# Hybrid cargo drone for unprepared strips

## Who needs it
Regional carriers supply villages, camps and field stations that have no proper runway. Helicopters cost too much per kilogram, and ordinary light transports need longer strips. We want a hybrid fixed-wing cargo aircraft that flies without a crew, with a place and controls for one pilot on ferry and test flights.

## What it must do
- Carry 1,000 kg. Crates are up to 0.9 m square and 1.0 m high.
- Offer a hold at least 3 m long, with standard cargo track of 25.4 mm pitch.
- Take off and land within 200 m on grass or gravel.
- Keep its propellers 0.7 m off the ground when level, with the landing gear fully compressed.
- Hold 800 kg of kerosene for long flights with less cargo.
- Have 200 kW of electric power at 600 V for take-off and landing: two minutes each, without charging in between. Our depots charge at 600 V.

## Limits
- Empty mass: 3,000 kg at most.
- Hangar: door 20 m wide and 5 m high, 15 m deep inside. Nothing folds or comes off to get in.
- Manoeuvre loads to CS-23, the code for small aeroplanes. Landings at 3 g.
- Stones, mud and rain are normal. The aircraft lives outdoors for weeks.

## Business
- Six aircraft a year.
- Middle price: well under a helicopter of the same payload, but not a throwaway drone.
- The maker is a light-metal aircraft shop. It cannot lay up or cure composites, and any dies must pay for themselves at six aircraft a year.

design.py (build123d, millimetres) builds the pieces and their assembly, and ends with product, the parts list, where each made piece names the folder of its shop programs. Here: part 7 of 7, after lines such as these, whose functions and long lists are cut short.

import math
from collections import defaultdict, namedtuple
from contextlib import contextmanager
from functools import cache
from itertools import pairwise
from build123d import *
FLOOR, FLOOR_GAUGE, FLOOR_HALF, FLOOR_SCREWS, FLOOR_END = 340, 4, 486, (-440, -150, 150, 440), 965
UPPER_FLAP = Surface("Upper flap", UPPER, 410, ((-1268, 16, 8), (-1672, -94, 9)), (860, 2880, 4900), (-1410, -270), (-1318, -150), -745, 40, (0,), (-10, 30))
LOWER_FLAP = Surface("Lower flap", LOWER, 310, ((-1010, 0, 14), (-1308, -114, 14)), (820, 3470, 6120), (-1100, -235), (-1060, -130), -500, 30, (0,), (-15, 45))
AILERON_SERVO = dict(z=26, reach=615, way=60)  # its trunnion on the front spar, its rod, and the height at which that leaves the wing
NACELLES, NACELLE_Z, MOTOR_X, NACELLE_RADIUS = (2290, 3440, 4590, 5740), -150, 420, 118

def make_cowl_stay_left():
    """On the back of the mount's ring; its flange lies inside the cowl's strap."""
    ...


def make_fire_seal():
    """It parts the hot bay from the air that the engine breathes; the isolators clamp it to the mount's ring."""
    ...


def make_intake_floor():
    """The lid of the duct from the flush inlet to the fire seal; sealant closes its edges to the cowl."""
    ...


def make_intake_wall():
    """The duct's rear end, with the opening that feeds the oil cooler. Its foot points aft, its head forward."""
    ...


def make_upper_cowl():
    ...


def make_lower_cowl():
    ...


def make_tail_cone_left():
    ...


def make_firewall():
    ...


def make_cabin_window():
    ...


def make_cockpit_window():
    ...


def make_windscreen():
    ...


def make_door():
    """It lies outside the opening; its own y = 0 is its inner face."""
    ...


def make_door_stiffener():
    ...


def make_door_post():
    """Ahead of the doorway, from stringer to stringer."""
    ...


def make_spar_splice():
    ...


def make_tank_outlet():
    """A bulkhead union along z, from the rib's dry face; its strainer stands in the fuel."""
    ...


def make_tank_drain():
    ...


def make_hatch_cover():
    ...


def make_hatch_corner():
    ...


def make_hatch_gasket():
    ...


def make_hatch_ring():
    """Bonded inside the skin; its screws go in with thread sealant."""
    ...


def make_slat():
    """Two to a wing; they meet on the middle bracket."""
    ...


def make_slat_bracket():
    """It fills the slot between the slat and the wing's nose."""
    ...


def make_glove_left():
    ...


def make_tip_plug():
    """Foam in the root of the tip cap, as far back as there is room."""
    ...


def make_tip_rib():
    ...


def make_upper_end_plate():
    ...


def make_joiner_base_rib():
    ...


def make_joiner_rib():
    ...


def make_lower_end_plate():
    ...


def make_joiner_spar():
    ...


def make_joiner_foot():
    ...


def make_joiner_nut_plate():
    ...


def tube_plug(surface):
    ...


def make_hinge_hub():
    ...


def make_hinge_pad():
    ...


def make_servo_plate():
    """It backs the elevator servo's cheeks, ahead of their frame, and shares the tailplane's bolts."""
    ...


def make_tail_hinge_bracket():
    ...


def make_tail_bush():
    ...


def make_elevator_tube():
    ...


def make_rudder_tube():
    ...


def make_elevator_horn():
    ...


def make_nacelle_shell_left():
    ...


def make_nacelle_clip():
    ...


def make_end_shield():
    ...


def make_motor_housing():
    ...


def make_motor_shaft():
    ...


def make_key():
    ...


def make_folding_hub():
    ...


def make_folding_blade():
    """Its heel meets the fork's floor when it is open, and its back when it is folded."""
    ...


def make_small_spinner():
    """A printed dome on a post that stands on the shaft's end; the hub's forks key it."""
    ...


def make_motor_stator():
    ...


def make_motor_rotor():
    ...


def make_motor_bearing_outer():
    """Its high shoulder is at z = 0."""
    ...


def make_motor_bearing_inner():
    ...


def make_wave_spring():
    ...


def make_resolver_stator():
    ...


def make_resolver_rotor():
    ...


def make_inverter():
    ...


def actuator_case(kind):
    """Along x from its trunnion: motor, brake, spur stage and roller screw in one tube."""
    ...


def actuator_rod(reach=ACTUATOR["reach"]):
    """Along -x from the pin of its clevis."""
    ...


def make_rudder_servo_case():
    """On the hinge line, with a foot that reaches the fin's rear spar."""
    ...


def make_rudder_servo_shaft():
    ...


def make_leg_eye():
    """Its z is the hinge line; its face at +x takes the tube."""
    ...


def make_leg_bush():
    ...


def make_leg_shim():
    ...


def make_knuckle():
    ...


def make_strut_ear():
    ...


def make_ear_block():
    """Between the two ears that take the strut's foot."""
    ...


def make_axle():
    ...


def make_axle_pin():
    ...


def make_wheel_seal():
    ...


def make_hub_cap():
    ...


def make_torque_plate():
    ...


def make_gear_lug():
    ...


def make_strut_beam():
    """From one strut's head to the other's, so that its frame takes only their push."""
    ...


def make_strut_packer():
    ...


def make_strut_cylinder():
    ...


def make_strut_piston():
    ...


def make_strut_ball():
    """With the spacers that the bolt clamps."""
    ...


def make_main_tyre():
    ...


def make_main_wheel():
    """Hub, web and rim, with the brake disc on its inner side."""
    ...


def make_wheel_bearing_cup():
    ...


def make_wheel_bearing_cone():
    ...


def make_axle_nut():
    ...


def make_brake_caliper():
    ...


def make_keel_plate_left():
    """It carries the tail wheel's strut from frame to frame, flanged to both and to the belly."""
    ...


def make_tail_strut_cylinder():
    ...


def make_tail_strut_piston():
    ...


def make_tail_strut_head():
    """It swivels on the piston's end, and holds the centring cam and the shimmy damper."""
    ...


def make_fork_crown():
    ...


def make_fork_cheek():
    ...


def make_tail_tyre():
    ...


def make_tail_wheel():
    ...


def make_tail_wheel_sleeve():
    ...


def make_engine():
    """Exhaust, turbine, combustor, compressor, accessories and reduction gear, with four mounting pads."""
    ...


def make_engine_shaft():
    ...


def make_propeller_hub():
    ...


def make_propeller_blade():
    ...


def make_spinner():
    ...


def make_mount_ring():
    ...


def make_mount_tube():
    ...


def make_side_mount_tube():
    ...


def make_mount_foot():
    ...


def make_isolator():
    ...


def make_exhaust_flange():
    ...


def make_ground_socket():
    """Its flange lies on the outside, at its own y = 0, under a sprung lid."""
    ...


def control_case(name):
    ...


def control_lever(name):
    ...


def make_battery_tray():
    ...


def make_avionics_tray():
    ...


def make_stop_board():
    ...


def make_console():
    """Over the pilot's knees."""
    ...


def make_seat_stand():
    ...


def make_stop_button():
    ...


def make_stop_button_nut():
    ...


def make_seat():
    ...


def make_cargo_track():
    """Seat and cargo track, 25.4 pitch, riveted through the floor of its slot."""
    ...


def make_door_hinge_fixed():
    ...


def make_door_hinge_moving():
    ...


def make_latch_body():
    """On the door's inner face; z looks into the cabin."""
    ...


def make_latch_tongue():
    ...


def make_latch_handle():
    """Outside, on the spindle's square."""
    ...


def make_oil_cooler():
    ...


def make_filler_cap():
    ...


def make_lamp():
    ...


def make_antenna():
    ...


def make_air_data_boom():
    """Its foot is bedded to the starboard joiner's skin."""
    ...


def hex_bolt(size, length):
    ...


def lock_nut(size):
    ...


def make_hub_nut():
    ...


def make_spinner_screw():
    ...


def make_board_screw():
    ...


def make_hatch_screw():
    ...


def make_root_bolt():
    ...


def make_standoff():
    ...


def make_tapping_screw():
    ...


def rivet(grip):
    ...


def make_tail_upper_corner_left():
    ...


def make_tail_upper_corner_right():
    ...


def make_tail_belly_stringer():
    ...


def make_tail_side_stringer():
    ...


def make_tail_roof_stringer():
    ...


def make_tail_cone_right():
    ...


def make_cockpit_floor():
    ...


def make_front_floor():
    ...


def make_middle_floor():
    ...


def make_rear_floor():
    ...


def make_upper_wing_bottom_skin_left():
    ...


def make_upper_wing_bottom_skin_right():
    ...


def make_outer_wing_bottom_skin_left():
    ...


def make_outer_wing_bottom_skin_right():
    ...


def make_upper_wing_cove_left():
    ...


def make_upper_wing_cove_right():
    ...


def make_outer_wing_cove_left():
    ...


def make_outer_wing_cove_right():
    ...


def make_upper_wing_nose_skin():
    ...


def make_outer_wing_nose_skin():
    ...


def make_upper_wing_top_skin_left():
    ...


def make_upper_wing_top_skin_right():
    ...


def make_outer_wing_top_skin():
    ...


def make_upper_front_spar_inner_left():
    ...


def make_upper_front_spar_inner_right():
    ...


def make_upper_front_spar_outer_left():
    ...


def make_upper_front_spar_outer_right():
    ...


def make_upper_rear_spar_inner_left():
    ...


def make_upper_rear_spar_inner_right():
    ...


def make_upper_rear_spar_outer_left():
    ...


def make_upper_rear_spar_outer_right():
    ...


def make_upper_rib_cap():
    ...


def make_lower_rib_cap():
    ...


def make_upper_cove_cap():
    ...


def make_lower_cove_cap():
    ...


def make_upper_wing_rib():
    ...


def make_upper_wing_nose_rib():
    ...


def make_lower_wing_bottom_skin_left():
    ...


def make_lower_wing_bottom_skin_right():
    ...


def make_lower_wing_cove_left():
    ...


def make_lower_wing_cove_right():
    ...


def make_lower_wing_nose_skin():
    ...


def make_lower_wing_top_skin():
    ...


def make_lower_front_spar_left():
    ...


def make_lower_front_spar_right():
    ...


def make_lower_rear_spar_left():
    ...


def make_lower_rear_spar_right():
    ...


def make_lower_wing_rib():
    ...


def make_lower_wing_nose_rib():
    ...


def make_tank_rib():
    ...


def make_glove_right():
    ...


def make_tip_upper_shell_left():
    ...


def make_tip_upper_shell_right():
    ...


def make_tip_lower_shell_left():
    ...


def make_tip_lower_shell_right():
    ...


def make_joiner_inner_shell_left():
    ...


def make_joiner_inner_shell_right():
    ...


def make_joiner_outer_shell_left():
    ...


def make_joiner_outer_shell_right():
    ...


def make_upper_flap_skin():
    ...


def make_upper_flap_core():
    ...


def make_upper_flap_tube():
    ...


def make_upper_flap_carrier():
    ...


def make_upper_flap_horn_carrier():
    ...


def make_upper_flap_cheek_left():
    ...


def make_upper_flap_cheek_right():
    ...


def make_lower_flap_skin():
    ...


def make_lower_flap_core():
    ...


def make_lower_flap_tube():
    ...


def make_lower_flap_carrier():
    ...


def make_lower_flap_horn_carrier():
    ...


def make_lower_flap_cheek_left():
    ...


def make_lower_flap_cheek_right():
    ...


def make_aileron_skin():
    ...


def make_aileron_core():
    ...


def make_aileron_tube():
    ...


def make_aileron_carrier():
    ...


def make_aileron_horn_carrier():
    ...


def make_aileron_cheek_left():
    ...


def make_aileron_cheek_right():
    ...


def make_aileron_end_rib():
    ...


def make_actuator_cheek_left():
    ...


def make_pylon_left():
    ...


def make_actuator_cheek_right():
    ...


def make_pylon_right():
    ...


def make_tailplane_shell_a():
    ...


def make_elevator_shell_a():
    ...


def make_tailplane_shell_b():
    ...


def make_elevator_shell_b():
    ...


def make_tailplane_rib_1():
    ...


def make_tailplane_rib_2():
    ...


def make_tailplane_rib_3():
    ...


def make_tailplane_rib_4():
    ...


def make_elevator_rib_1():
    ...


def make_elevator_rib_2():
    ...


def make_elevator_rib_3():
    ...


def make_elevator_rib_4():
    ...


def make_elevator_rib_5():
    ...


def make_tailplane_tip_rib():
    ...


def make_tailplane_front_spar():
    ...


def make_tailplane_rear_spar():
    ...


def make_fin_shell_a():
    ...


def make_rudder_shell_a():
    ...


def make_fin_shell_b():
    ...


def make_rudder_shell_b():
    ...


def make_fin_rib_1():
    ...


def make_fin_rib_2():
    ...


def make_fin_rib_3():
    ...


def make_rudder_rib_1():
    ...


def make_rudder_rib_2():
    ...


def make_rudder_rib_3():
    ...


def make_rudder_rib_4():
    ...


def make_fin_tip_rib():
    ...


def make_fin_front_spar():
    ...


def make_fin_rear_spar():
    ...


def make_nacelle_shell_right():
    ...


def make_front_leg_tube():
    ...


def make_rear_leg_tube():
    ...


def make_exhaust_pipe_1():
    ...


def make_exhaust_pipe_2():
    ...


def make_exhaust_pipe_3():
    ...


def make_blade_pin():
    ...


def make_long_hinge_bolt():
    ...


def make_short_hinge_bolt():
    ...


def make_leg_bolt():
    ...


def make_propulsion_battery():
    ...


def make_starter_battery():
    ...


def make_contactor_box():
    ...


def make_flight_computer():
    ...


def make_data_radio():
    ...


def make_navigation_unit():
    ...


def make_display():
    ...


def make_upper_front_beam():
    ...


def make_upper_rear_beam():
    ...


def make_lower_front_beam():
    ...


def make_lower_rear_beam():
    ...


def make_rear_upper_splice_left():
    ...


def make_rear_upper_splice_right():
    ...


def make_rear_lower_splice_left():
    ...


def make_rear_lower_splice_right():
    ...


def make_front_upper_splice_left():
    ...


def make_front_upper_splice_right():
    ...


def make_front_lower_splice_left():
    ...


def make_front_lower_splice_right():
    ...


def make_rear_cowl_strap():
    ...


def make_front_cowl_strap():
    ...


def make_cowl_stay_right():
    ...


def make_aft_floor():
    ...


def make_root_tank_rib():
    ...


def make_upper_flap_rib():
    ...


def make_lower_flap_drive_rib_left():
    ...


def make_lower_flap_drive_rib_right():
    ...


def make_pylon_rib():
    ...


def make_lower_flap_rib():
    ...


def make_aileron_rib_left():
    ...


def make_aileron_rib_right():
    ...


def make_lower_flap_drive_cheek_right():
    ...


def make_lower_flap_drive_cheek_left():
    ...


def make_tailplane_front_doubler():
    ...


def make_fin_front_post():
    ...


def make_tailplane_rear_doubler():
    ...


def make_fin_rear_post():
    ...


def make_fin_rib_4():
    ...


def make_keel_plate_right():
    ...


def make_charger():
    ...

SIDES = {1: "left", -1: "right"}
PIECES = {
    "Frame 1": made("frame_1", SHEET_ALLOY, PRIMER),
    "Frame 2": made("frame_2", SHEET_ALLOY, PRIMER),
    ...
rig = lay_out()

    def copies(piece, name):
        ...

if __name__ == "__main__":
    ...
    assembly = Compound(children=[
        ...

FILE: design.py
        *copies(make_tail_upper_corner_left(), "Tail upper corner left"),  # Tail upper corner left
        *copies(make_tail_upper_corner_right(), "Tail upper corner right"),  # Tail upper corner right
        *copies(make_tail_belly_stringer(), "Tail belly stringer"),  # Tail belly stringer
        *copies(make_tail_side_stringer(), "Tail side stringer"),  # Tail side stringer
        *copies(make_tail_roof_stringer(), "Tail roof stringer"),  # Tail roof stringer
        *copies(make_front_lower_splice_left(), "Front lower splice left"),  # Front lower splice left
        *copies(make_front_lower_splice_right(), "Front lower splice right"),  # Front lower splice right
        *copies(make_front_upper_splice_left(), "Front upper splice left"),  # Front upper splice left
        *copies(make_front_upper_splice_right(), "Front upper splice right"),  # Front upper splice right
        *copies(make_rear_lower_splice_left(), "Rear lower splice left"),  # Rear lower splice left
        *copies(make_rear_lower_splice_right(), "Rear lower splice right"),  # Rear lower splice right
        *copies(make_rear_upper_splice_left(), "Rear upper splice left"),  # Rear upper splice left
        *copies(make_rear_upper_splice_right(), "Rear upper splice right"),  # Rear upper splice right
        *copies(make_upper_cowl(), "Upper cowl"),  # Upper cowl
        *copies(make_lower_cowl(), "Lower cowl"),  # Lower cowl
        *copies(make_intake_floor(), "Intake floor"),  # Intake floor
        *copies(make_intake_wall(), "Intake wall"),  # Intake wall
        *copies(make_front_cowl_strap(), "Front cowl strap"),  # Front cowl strap
        *copies(make_rear_cowl_strap(), "Rear cowl strap"),  # Rear cowl strap
        *copies(make_tail_cone_left(), "Tail cone left"),  # Tail cone left
        *copies(make_tail_cone_right(), "Tail cone right"),  # Tail cone right
        *copies(make_firewall(), "Firewall"),  # Firewall
        *copies(make_fire_seal(), "Fire seal"),  # Fire seal
        *copies(make_cockpit_floor(), "Cockpit floor"),  # Cockpit floor
        *copies(make_front_floor(), "Front floor"),  # Front floor
        *copies(make_middle_floor(), "Middle floor"),  # Middle floor
        *copies(make_rear_floor(), "Rear floor"),  # Rear floor
        *copies(make_aft_floor(), "Aft floor"),  # Aft floor
        *copies(make_cabin_window(), "Cabin window"),  # Cabin window
        *copies(make_cockpit_window(), "Cockpit window"),  # Cockpit window
        *copies(make_windscreen(), "Windscreen"),  # Windscreen
        *copies(make_door(), "Door"),  # Door
        *copies(make_door_stiffener(), "Door stiffener"),  # Door stiffener
        *copies(make_door_post(), "Door post"),  # Door post
        *copies(make_upper_wing_bottom_skin_left(), "Upper wing bottom skin left"),  # Upper wing bottom skin left
        *copies(make_upper_wing_bottom_skin_right(), "Upper wing bottom skin right"),  # Upper wing bottom skin right
        *copies(make_outer_wing_bottom_skin_left(), "Outer wing bottom skin left"),  # Outer wing bottom skin left
        *copies(make_outer_wing_bottom_skin_right(), "Outer wing bottom skin right"),  # Outer wing bottom skin right
        *copies(make_upper_wing_cove_left(), "Upper wing cove left"),  # Upper wing cove left
        *copies(make_upper_wing_cove_right(), "Upper wing cove right"),  # Upper wing cove right
        *copies(make_outer_wing_cove_left(), "Outer wing cove left"),  # Outer wing cove left
        *copies(make_outer_wing_cove_right(), "Outer wing cove right"),  # Outer wing cove right
        *copies(make_upper_wing_nose_skin(), "Upper wing nose skin"),  # Upper wing nose skin
        *copies(make_outer_wing_nose_skin(), "Outer wing nose skin"),  # Outer wing nose skin
        *copies(make_upper_wing_top_skin_left(), "Upper wing top skin left"),  # Upper wing top skin left
        *copies(make_upper_wing_top_skin_right(), "Upper wing top skin right"),  # Upper wing top skin right
        *copies(make_outer_wing_top_skin(), "Outer wing top skin"),  # Outer wing top skin
        *copies(make_upper_front_spar_inner_left(), "Upper front spar inner left"),  # Upper front spar inner left
        *copies(make_upper_front_spar_inner_right(), "Upper front spar inner right"),  # Upper front spar inner right
        *copies(make_upper_front_spar_outer_left(), "Upper front spar outer left"),  # Upper front spar outer left
        *copies(make_upper_front_spar_outer_right(), "Upper front spar outer right"),  # Upper front spar outer right
        *copies(make_upper_front_beam(), "Upper front beam"),  # Upper front beam
        *copies(make_upper_rear_spar_inner_left(), "Upper rear spar inner left"),  # Upper rear spar inner left
        *copies(make_upper_rear_spar_inner_right(), "Upper rear spar inner right"),  # Upper rear spar inner right
        *copies(make_upper_rear_spar_outer_left(), "Upper rear spar outer left"),  # Upper rear spar outer left
        *copies(make_upper_rear_spar_outer_right(), "Upper rear spar outer right"),  # Upper rear spar outer right
        *copies(make_upper_rear_beam(), "Upper rear beam"),  # Upper rear beam
        *copies(make_upper_wing_rib(), "Upper wing rib"),  # Upper wing rib
        *copies(make_upper_rib_cap(), "Upper rib cap"),  # Upper rib cap
        *copies(make_lower_rib_cap(), "Lower rib cap"),  # Lower rib cap
        *copies(make_upper_cove_cap(), "Upper cove cap"),  # Upper cove cap
        *copies(make_lower_cove_cap(), "Lower cove cap"),  # Lower cove cap
        *copies(make_upper_wing_nose_rib(), "Upper wing nose rib"),  # Upper wing nose rib
        *copies(make_lower_wing_bottom_skin_left(), "Lower wing bottom skin left"),  # Lower wing bottom skin left
        *copies(make_lower_wing_bottom_skin_right(), "Lower wing bottom skin right"),  # Lower wing bottom skin right
        *copies(make_lower_wing_cove_left(), "Lower wing cove left"),  # Lower wing cove left
        *copies(make_lower_wing_cove_right(), "Lower wing cove right"),  # Lower wing cove right
        *copies(make_lower_wing_nose_skin(), "Lower wing nose skin"),  # Lower wing nose skin
        *copies(make_lower_wing_top_skin(), "Lower wing top skin"),  # Lower wing top skin
        *copies(make_lower_front_spar_left(), "Lower front spar left"),  # Lower front spar left
        *copies(make_lower_front_spar_right(), "Lower front spar right"),  # Lower front spar right
        *copies(make_lower_front_beam(), "Lower front beam"),  # Lower front beam
        *copies(make_lower_rear_spar_left(), "Lower rear spar left"),  # Lower rear spar left
        *copies(make_lower_rear_spar_right(), "Lower rear spar right"),  # Lower rear spar right
        *copies(make_lower_rear_beam(), "Lower rear beam"),  # Lower rear beam
        *copies(make_lower_wing_rib(), "Lower wing rib"),  # Lower wing rib
        *copies(make_lower_wing_nose_rib(), "Lower wing nose rib"),  # Lower wing nose rib
        *copies(make_tank_rib(), "Tank rib"),  # Tank rib
        *copies(make_root_tank_rib(), "Root tank rib"),  # Root tank rib
        *copies(make_aileron_rib_left(), "Aileron rib left"),  # Aileron rib left
        *copies(make_aileron_rib_right(), "Aileron rib right"),  # Aileron rib right
        *copies(make_lower_flap_rib(), "Lower flap rib"),  # Lower flap rib
        *copies(make_pylon_rib(), "Pylon rib"),  # Pylon rib
        *copies(make_lower_flap_drive_rib_left(), "Lower flap drive rib left"),  # Lower flap drive rib left
        *copies(make_lower_flap_drive_rib_right(), "Lower flap drive rib right"),  # Lower flap drive rib right
        *copies(make_upper_flap_rib(), "Upper flap rib"),  # Upper flap rib
        *copies(make_spar_splice(), "Spar splice"),  # Spar splice
        *copies(make_hatch_cover(), "Hatch cover"),  # Hatch cover
        *copies(make_hatch_corner(), "Hatch corner"),  # Hatch corner
        *copies(make_hatch_gasket(), "Hatch gasket"),  # Hatch gasket
        *copies(make_hatch_ring(), "Hatch ring"),  # Hatch ring
        *copies(make_slat(), "Slat"),  # Slat
        *copies(make_slat_bracket(), "Slat bracket"),  # Slat bracket
        *copies(make_glove_left(), "Glove left"),  # Glove left
        *copies(make_glove_right(), "Glove right"),  # Glove right
        *copies(make_upper_end_plate(), "Upper end plate"),  # Upper end plate
        *copies(make_lower_end_plate(), "Lower end plate"),  # Lower end plate
        *copies(make_tip_plug(), "Tip plug"),  # Tip plug
        *copies(make_tip_rib(), "Tip rib"),  # Tip rib
        *copies(make_tip_upper_shell_left(), "Tip upper shell left"),  # Tip upper shell left
        *copies(make_tip_upper_shell_right(), "Tip upper shell right"),  # Tip upper shell right
        *copies(make_tip_lower_shell_left(), "Tip lower shell left"),  # Tip lower shell left
        *copies(make_tip_lower_shell_right(), "Tip lower shell right"),  # Tip lower shell right
        *copies(make_joiner_inner_shell_left(), "Joiner inner shell left"),  # Joiner inner shell left
        *copies(make_joiner_inner_shell_right(), "Joiner inner shell right"),  # Joiner inner shell right
        *copies(make_joiner_outer_shell_left(), "Joiner outer shell left"),  # Joiner outer shell left
        *copies(make_joiner_outer_shell_right(), "Joiner outer shell right"),  # Joiner outer shell right
        *copies(make_joiner_spar(), "Joiner spar"),  # Joiner spar
        *copies(make_joiner_base_rib(), "Joiner base rib"),  # Joiner base rib
        *copies(make_joiner_rib(), "Joiner rib"),  # Joiner rib
        *copies(make_joiner_foot(), "Joiner foot"),  # Joiner foot
        *copies(make_joiner_nut_plate(), "Joiner nut plate"),  # Joiner nut plate
        *copies(make_upper_flap_skin(), "Upper flap skin"),  # Upper flap skin
        *copies(make_upper_flap_skin(), "Upper flap skin ochre"),  # Upper flap skin ochre
        *copies(make_upper_flap_core(), "Upper flap core"),  # Upper flap core
        *copies(make_upper_flap_tube(), "Upper flap tube"),  # Upper flap tube
        *copies(make_upper_flap_carrier(), "Upper flap carrier"),  # Upper flap carrier
        *copies(make_upper_flap_horn_carrier(), "Upper flap horn carrier"),  # Upper flap horn carrier
        *copies(make_upper_flap_cheek_left(), "Upper flap cheek left"),  # Upper flap cheek left
        *copies(make_upper_flap_cheek_right(), "Upper flap cheek right"),  # Upper flap cheek right
        *copies(make_lower_flap_skin(), "Lower flap skin"),  # Lower flap skin
        *copies(make_lower_flap_skin(), "Lower flap skin ochre"),  # Lower flap skin ochre
        *copies(make_lower_flap_core(), "Lower flap core"),  # Lower flap core
        *copies(make_lower_flap_tube(), "Lower flap tube"),  # Lower flap tube
        *copies(make_lower_flap_carrier(), "Lower flap carrier"),  # Lower flap carrier
        *copies(make_lower_flap_horn_carrier(), "Lower flap horn carrier"),  # Lower flap horn carrier
        *copies(make_lower_flap_cheek_left(), "Lower flap cheek left"),  # Lower flap cheek left
        *copies(make_lower_flap_cheek_right(), "Lower flap cheek right"),  # Lower flap cheek right
        *copies(make_lower_flap_drive_cheek_left(), "Lower flap drive cheek left"),  # Lower flap drive cheek left
        *copies(make_lower_flap_drive_cheek_right(), "Lower flap drive cheek right"),  # Lower flap drive cheek right
        *copies(make_aileron_skin(), "Aileron skin"),  # Aileron skin
        *copies(make_aileron_core(), "Aileron core"),  # Aileron core
        *copies(make_aileron_tube(), "Aileron tube"),  # Aileron tube
        *copies(make_aileron_carrier(), "Aileron carrier"),  # Aileron carrier
        *copies(make_aileron_horn_carrier(), "Aileron horn carrier"),  # Aileron horn carrier
        *copies(make_aileron_cheek_left(), "Aileron cheek left"),  # Aileron cheek left
        *copies(make_aileron_cheek_right(), "Aileron cheek right"),  # Aileron cheek right
        *copies(make_aileron_end_rib(), "Aileron end rib"),  # Aileron end rib
        *copies(make_actuator_cheek_left(), "Actuator cheek left"),  # Actuator cheek left
        *copies(make_pylon_left(), "Pylon left"),  # Pylon left
        *copies(make_actuator_cheek_right(), "Actuator cheek right"),  # Actuator cheek right
        *copies(make_pylon_right(), "Pylon right"),  # Pylon right
        *copies(make_hinge_hub(), "Hinge hub"),  # Hinge hub
        *copies(make_tailplane_shell_a(), "Tailplane shell A"),  # Tailplane shell A
        *copies(make_elevator_shell_a(), "Elevator shell A"),  # Elevator shell A
        *copies(make_tailplane_shell_b(), "Tailplane shell B"),  # Tailplane shell B
        *copies(make_elevator_shell_b(), "Elevator shell B"),  # Elevator shell B
        *copies(make_tailplane_rib_1(), "Tailplane rib 1"),  # Tailplane rib 1
        *copies(make_tailplane_rib_2(), "Tailplane rib 2"),  # Tailplane rib 2
        *copies(make_tailplane_rib_3(), "Tailplane rib 3"),  # Tailplane rib 3
        *copies(make_tailplane_rib_4(), "Tailplane rib 4"),  # Tailplane rib 4
        *copies(make_elevator_rib_1(), "Elevator rib 1"),  # Elevator rib 1
        *copies(make_elevator_rib_2(), "Elevator rib 2"),  # Elevator rib 2
        *copies(make_elevator_rib_3(), "Elevator rib 3"),  # Elevator rib 3
        *copies(make_elevator_rib_4(), "Elevator rib 4"),  # Elevator rib 4
        *copies(make_elevator_rib_5(), "Elevator rib 5"),  # Elevator rib 5
        *copies(make_tailplane_tip_rib(), "Tailplane tip rib"),  # Tailplane tip rib
        *copies(make_tailplane_front_spar(), "Tailplane front spar"),  # Tailplane front spar
        *copies(make_tailplane_front_doubler(), "Tailplane front doubler"),  # Tailplane front doubler
        *copies(make_tailplane_rear_spar(), "Tailplane rear spar"),  # Tailplane rear spar
        *copies(make_tailplane_rear_doubler(), "Tailplane rear doubler"),  # Tailplane rear doubler
        *copies(make_elevator_tube(), "Elevator tube"),  # Elevator tube
        *copies(make_fin_shell_a(), "Fin shell A"),  # Fin shell A
        *copies(make_rudder_shell_a(), "Rudder shell A"),  # Rudder shell A
        *copies(make_fin_shell_b(), "Fin shell B"),  # Fin shell B
        *copies(make_rudder_shell_b(), "Rudder shell B"),  # Rudder shell B
        *copies(make_fin_rib_1(), "Fin rib 1"),  # Fin rib 1
        *copies(make_fin_rib_2(), "Fin rib 2"),  # Fin rib 2
        *copies(make_fin_rib_3(), "Fin rib 3"),  # Fin rib 3
        *copies(make_fin_rib_4(), "Fin rib 4"),  # Fin rib 4
        *copies(make_rudder_rib_1(), "Rudder rib 1"),  # Rudder rib 1
        *copies(make_rudder_rib_2(), "Rudder rib 2"),  # Rudder rib 2
        *copies(make_rudder_rib_3(), "Rudder rib 3"),  # Rudder rib 3
        *copies(make_rudder_rib_4(), "Rudder rib 4"),  # Rudder rib 4
        *copies(make_fin_tip_rib(), "Fin tip rib"),  # Fin tip rib
        *copies(make_fin_front_spar(), "Fin front spar"),  # Fin front spar
        *copies(make_fin_front_post(), "Fin front post"),  # Fin front post
        *copies(make_fin_rear_spar(), "Fin rear spar"),  # Fin rear spar
        *copies(make_fin_rear_post(), "Fin rear post"),  # Fin rear post
        *copies(make_rudder_tube(), "Rudder tube"),  # Rudder tube
        *copies(make_tail_hinge_bracket(), "Tail hinge bracket"),  # Tail hinge bracket
        *copies(make_servo_plate(), "Servo plate"),  # Servo plate
        *copies(make_hinge_pad(), "Hinge pad"),  # Hinge pad
        *copies(make_tail_bush(), "Tail bush"),  # Tail bush
        *copies(make_elevator_horn(), "Elevator horn"),  # Elevator horn
        *copies(make_nacelle_shell_left(), "Nacelle shell left"),  # Nacelle shell left
        *copies(make_nacelle_shell_right(), "Nacelle shell right"),  # Nacelle shell right
        *copies(make_nacelle_clip(), "Nacelle clip"),  # Nacelle clip
        *copies(make_end_shield(), "End shield"),  # End shield
        *copies(make_motor_housing(), "Motor housing"),  # Motor housing
        *copies(make_motor_shaft(), "Motor shaft"),  # Motor shaft
        *copies(make_folding_hub(), "Folding hub"),  # Folding hub
        *copies(make_small_spinner(), "Small spinner"),  # Small spinner
        *copies(make_front_leg_tube(), "Front leg tube"),  # Front leg tube
        *copies(make_rear_leg_tube(), "Rear leg tube"),  # Rear leg tube
        *copies(make_leg_eye(), "Leg eye"),  # Leg eye
        *copies(make_leg_bush(), "Leg bush"),  # Leg bush
        *copies(make_knuckle(), "Knuckle"),  # Knuckle
        *copies(make_strut_ear(), "Strut ear"),  # Strut ear
        *copies(make_ear_block(), "Ear block"),  # Ear block
        *copies(make_torque_plate(), "Torque plate"),  # Torque plate
        *copies(make_axle(), "Axle"),  # Axle
        *copies(make_gear_lug(), "Gear lug"),  # Gear lug
        *copies(make_keel_plate_left(), "Keel plate left"),  # Keel plate left
        *copies(make_keel_plate_right(), "Keel plate right"),  # Keel plate right
        *copies(make_strut_beam(), "Strut beam"),  # Strut beam
        *copies(make_strut_packer(), "Strut packer"),  # Strut packer
        *copies(make_fork_crown(), "Fork crown"),  # Fork crown
        *copies(make_fork_cheek(), "Fork cheek"),  # Fork cheek
        *copies(make_mount_ring(), "Mount ring"),  # Mount ring
        *copies(make_mount_tube(), "Mount tube"),  # Mount tube
        *copies(make_side_mount_tube(), "Side mount tube"),  # Side mount tube
        *copies(make_mount_foot(), "Mount foot"),  # Mount foot
        *copies(make_cowl_stay_left(), "Cowl stay left"),  # Cowl stay left
        *copies(make_cowl_stay_right(), "Cowl stay right"),  # Cowl stay right
        *copies(make_exhaust_flange(), "Exhaust flange"),  # Exhaust flange
        *copies(make_exhaust_pipe_1(), "Exhaust pipe 1"),  # Exhaust pipe 1
        *copies(make_exhaust_pipe_2(), "Exhaust pipe 2"),  # Exhaust pipe 2
        *copies(make_exhaust_pipe_3(), "Exhaust pipe 3"),  # Exhaust pipe 3
        *copies(make_battery_tray(), "Battery tray"),  # Battery tray
        *copies(make_avionics_tray(), "Avionics tray"),  # Avionics tray
        *copies(make_console(), "Console"),  # Console
        *copies(make_seat_stand(), "Seat stand"),  # Seat stand

        *copies(make_stop_board(), "Stop board"),  # Stop board
        *copies(make_engine(), "Engine"),  # Engine
        *copies(make_engine_shaft(), "Engine shaft"),  # Engine shaft
        *copies(make_propeller_hub(), "Propeller hub"),  # Propeller hub
        *copies(make_propeller_blade(), "Propeller blade"),  # Propeller blade
        *copies(make_spinner(), "Spinner"),  # Spinner
        *copies(make_isolator(), "Isolator"),  # Isolator
        *copies(make_oil_cooler(), "Oil cooler"),  # Oil cooler
        *copies(make_motor_stator(), "Motor stator"),  # Motor stator
        *copies(make_motor_rotor(), "Motor rotor"),  # Motor rotor
        *copies(make_motor_bearing_outer(), "Motor bearing outer"),  # Motor bearing outer
        *copies(make_motor_bearing_inner(), "Motor bearing inner"),  # Motor bearing inner
        *copies(tube_plug(UPPER_FLAP), "Tube plug 40"),  # Tube plug 40
        *copies(tube_plug(LOWER_FLAP), "Tube plug 30"),  # Tube plug 30
        *copies(make_wave_spring(), "Wave spring"),  # Wave spring
        *copies(make_resolver_stator(), "Resolver stator"),  # Resolver stator
        *copies(make_resolver_rotor(), "Resolver rotor"),  # Resolver rotor
        *copies(make_inverter(), "Inverter"),  # Inverter
        *copies(make_key(), "Key"),  # Key
        *copies(make_folding_blade(), "Folding blade"),  # Folding blade
        *copies(make_blade_pin(), "Blade pin"),  # Blade pin
        *copies(actuator_case("Flap actuator"), "Flap actuator case"),  # Flap actuator case
        *copies(actuator_rod(), "Flap actuator rod"),  # Flap actuator rod
        *copies(actuator_case("Servo"), "Servo case"),  # Servo case
        *copies(actuator_rod(AILERON_SERVO["reach"]), "Servo rod"),  # Servo rod
        *copies(actuator_case("Elevator servo"), "Elevator servo case"),  # Elevator servo case
        *copies(actuator_rod(), "Elevator servo rod"),  # Elevator servo rod
        *copies(make_rudder_servo_case(), "Rudder servo case"),  # Rudder servo case
        *copies(make_rudder_servo_shaft(), "Rudder servo shaft"),  # Rudder servo shaft
        *copies(make_long_hinge_bolt(), "Long hinge bolt"),  # Long hinge bolt
        *copies(make_short_hinge_bolt(), "Short hinge bolt"),  # Short hinge bolt
        *copies(make_leg_bolt(), "Leg bolt"),  # Leg bolt
        *copies(make_root_bolt(), "Root bolt"),  # Root bolt
        *copies(make_leg_shim(), "Leg shim"),  # Leg shim
        *copies(make_strut_cylinder(), "Strut cylinder"),  # Strut cylinder
        *copies(make_strut_piston(), "Strut piston"),  # Strut piston
        *copies(make_strut_ball(), "Strut ball"),  # Strut ball
        *copies(make_main_wheel(), "Main wheel"),  # Main wheel
        *copies(make_main_tyre(), "Main tyre"),  # Main tyre
        *copies(make_wheel_bearing_cup(), "Wheel bearing cup"),  # Wheel bearing cup
        *copies(make_wheel_bearing_cone(), "Wheel bearing cone"),  # Wheel bearing cone
        *copies(make_axle_nut(), "Axle nut"),  # Axle nut
        *copies(make_hub_cap(), "Hub cap"),  # Hub cap
        *copies(make_wheel_seal(), "Wheel seal"),  # Wheel seal
        *copies(make_axle_pin(), "Axle pin"),  # Axle pin
        *copies(make_brake_caliper(), "Brake caliper"),  # Brake caliper
        *copies(make_tail_wheel(), "Tail wheel"),  # Tail wheel
        *copies(make_tail_tyre(), "Tail tyre"),  # Tail tyre
        *copies(make_tail_wheel_sleeve(), "Tail wheel sleeve"),  # Tail wheel sleeve
        *copies(make_tail_strut_cylinder(), "Tail strut cylinder"),  # Tail strut cylinder
        *copies(make_tail_strut_piston(), "Tail strut piston"),  # Tail strut piston
        *copies(make_tail_strut_head(), "Tail strut head"),  # Tail strut head
        *copies(make_propulsion_battery(), "Propulsion battery"),  # Propulsion battery
        *copies(make_starter_battery(), "Starter battery"),  # Starter battery
        *copies(make_contactor_box(), "Contactor box"),  # Contactor box
        *copies(make_charger(), "Charger"),  # Charger
        *copies(make_ground_socket(), "Ground socket"),  # Ground socket
        *copies(make_flight_computer(), "Flight computer"),  # Flight computer
        *copies(make_data_radio(), "Data radio"),  # Data radio
        *copies(make_navigation_unit(), "Navigation unit"),  # Navigation unit
        *copies(make_display(), "Display"),  # Display
        *copies(control_case("Side stick"), "Side stick case"),  # Side stick case
        *copies(control_lever("Side stick"), "Side stick lever"),  # Side stick lever
        *copies(control_case("Power quadrant"), "Power quadrant case"),  # Power quadrant case
        *copies(control_lever("Power quadrant"), "Power quadrant lever"),  # Power quadrant lever
        *copies(control_case("Pedal unit"), "Pedal unit case"),  # Pedal unit case
        *copies(control_lever("Pedal unit"), "Pedal unit lever"),  # Pedal unit lever
        *copies(make_stop_button(), "Stop button"),  # Stop button
        *copies(make_stop_button_nut(), "Stop button nut"),  # Stop button nut
        *copies(make_seat(), "Seat"),  # Seat
        *copies(make_cargo_track(), "Cargo track"),  # Cargo track
        *copies(make_door_hinge_fixed(), "Door hinge fixed"),  # Door hinge fixed
        *copies(make_door_hinge_moving(), "Door hinge moving"),  # Door hinge moving
        *copies(make_latch_body(), "Latch body"),  # Latch body
        *copies(make_latch_tongue(), "Latch tongue"),  # Latch tongue
        *copies(make_latch_handle(), "Latch handle"),  # Latch handle
        *copies(make_filler_cap(), "Filler cap"),  # Filler cap
        *copies(make_tank_drain(), "Tank drain"),  # Tank drain
        *copies(make_tank_outlet(), "Tank outlet"),  # Tank outlet
        *copies(make_lamp(), "Navigation lamp left"),  # Navigation lamp left
        *copies(make_lamp(), "Navigation lamp right"),  # Navigation lamp right
        *copies(make_lamp(), "Beacon"),  # Beacon
        *copies(make_antenna(), "Antenna"),  # Antenna
        *copies(make_air_data_boom(), "Air data boom"),  # Air data boom
        *copies(make_hub_nut(), "Hub nut"),  # Hub nut
        *copies(make_spinner_screw(), "Spinner screw"),  # Spinner screw
        *copies(make_board_screw(), "Board screw"),  # Board screw
        *copies(make_hatch_screw(), "Hatch screw"),  # Hatch screw
        *copies(make_standoff(), "Standoff"),  # Standoff
        *copies(make_tapping_screw(), "Tapping screw"),  # Tapping screw
        *copies(hex_bolt(8, 16), "Bolt M8x16"),  # Bolt M8x16
        *copies(hex_bolt(8, 20), "Bolt M8x20"),  # Bolt M8x20
        *copies(hex_bolt(8, 25), "Bolt M8x25"),  # Bolt M8x25
        *copies(hex_bolt(8, 30), "Bolt M8x30"),  # Bolt M8x30
        *copies(hex_bolt(10, 30), "Bolt M10x30"),  # Bolt M10x30
        *copies(hex_bolt(10, 55), "Bolt M10x55"),  # Bolt M10x55
        *copies(hex_bolt(12, 20), "Bolt M12x20"),  # Bolt M12x20
        *copies(hex_bolt(12, 25), "Bolt M12x25"),  # Bolt M12x25
        *copies(hex_bolt(12, 30), "Bolt M12x30"),  # Bolt M12x30
        *copies(hex_bolt(12, 35), "Bolt M12x35"),  # Bolt M12x35
        *copies(hex_bolt(12, 40), "Bolt M12x40"),  # Bolt M12x40
        *copies(hex_bolt(14, 40), "Bolt M14x40"),  # Bolt M14x40
        *copies(hex_bolt(16, 40), "Bolt M16x40"),  # Bolt M16x40
        *copies(hex_bolt(16, 60), "Bolt M16x60"),  # Bolt M16x60
        *copies(hex_bolt(16, 75), "Bolt M16x75"),  # Bolt M16x75
        *copies(hex_bolt(16, 110), "Bolt M16x110"),  # Bolt M16x110
        *copies(hex_bolt(20, 250), "Bolt M20x250"),  # Bolt M20x250
        *copies(lock_nut(8), "Nut M8"),  # Nut M8
        *copies(lock_nut(10), "Nut M10"),  # Nut M10
        *copies(lock_nut(12), "Nut M12"),  # Nut M12
        *copies(lock_nut(16), "Nut M16"),  # Nut M16
        *copies(lock_nut(20), "Nut M20"),  # Nut M20
        *copies(rivet(5.2), "Rivet 5x5.2"),  # Rivet 5x5.2
        *copies(rivet(5.5), "Rivet 5x5.5"),  # Rivet 5x5.5
        *copies(rivet(6), "Rivet 5x6"),  # Rivet 5x6
        *copies(rivet(6.5), "Rivet 5x6.5"),  # Rivet 5x6.5
        *copies(rivet(7.8), "Rivet 5x7.8"),  # Rivet 5x7.8
        *copies(rivet(8), "Rivet 5x8"),  # Rivet 5x8
        *copies(rivet(9.3), "Rivet 5x9.3"),  # Rivet 5x9.3
        *copies(rivet(10.5), "Rivet 5x10.5"),  # Rivet 5x10.5
        *copies(rivet(12.5), "Rivet 5x12.5"),  # Rivet 5x12.5
        *copies(rivet(16), "Rivet 5x16"),  # Rivet 5x16
    ])

    small = [f"propeller {side} {k + 1}" for side in SIDES.values() for k in range(len(NACELLES))]
    folds = [joint for joint in rig.joints if " blade " in joint["name"]]
    both = lambda name, value: {f"{name} {side}": value for side in SIDES.values()}
    spin = lambda turns, small_turns: {"nose propeller": 360 * turns, **{name: 360 * small_turns for name in small}}
    steer = lambda way: {"aileron left": 15 * way, "aileron right": -15 * way, "rudder": 20 * way}
    pitch = lambda angle: {f"blade pitch {k + 1}": angle for k in range(5)}

    product = {
        "name": "Partizan hybrid cargo biplane",
        "yearly": 6,
        "pieces": PIECES,
        "bodies": rig.bodies,
        "joins": rig.joins,
        "joints": rig.joints,
        "loops": rig.loops,
        "stops": rig.stops,
        "drives": rig.drives,
        "cables": rig.cables,
        "order": rig.order,
        "balances": True,
        "tools": [{"on": "Front floor-1", "at": rig.point((-650, 0, FLOOR + FLOOR_GAUGE)), "payload_kg": 1000}],
        "spec": {"grams": 2650000, "size": [None, 17240, None], "volts": 600, "watts": 200000},
        "show": [
            {"move": {**spin(1, 1), **both("upper flap", 30), **both("lower flap", 45), **{joint["name"]: joint["range"][1] for joint in folds}}, "seconds": 1.5},
            {"move": {**spin(3, 4), "elevator": -25, "wheel left": 360, "wheel right": 360, "tail wheel": 640}, "seconds": 1.5, "steady": True},
            {"move": {**spin(4, 6), **steer(1), "elevator": 10}, "seconds": 1, "steady": True},
            {"move": {**spin(5, 8), **steer(-1), "elevator": -5}, "seconds": 1, "steady": True},
            {"move": {**spin(7, 9), **steer(0), **pitch(20), "elevator": 0, **both("upper flap", -10), **both("lower flap", -15), **{joint["name"]: joint["range"][0] for joint in folds}}, "seconds": 1.5},
        ],
    }
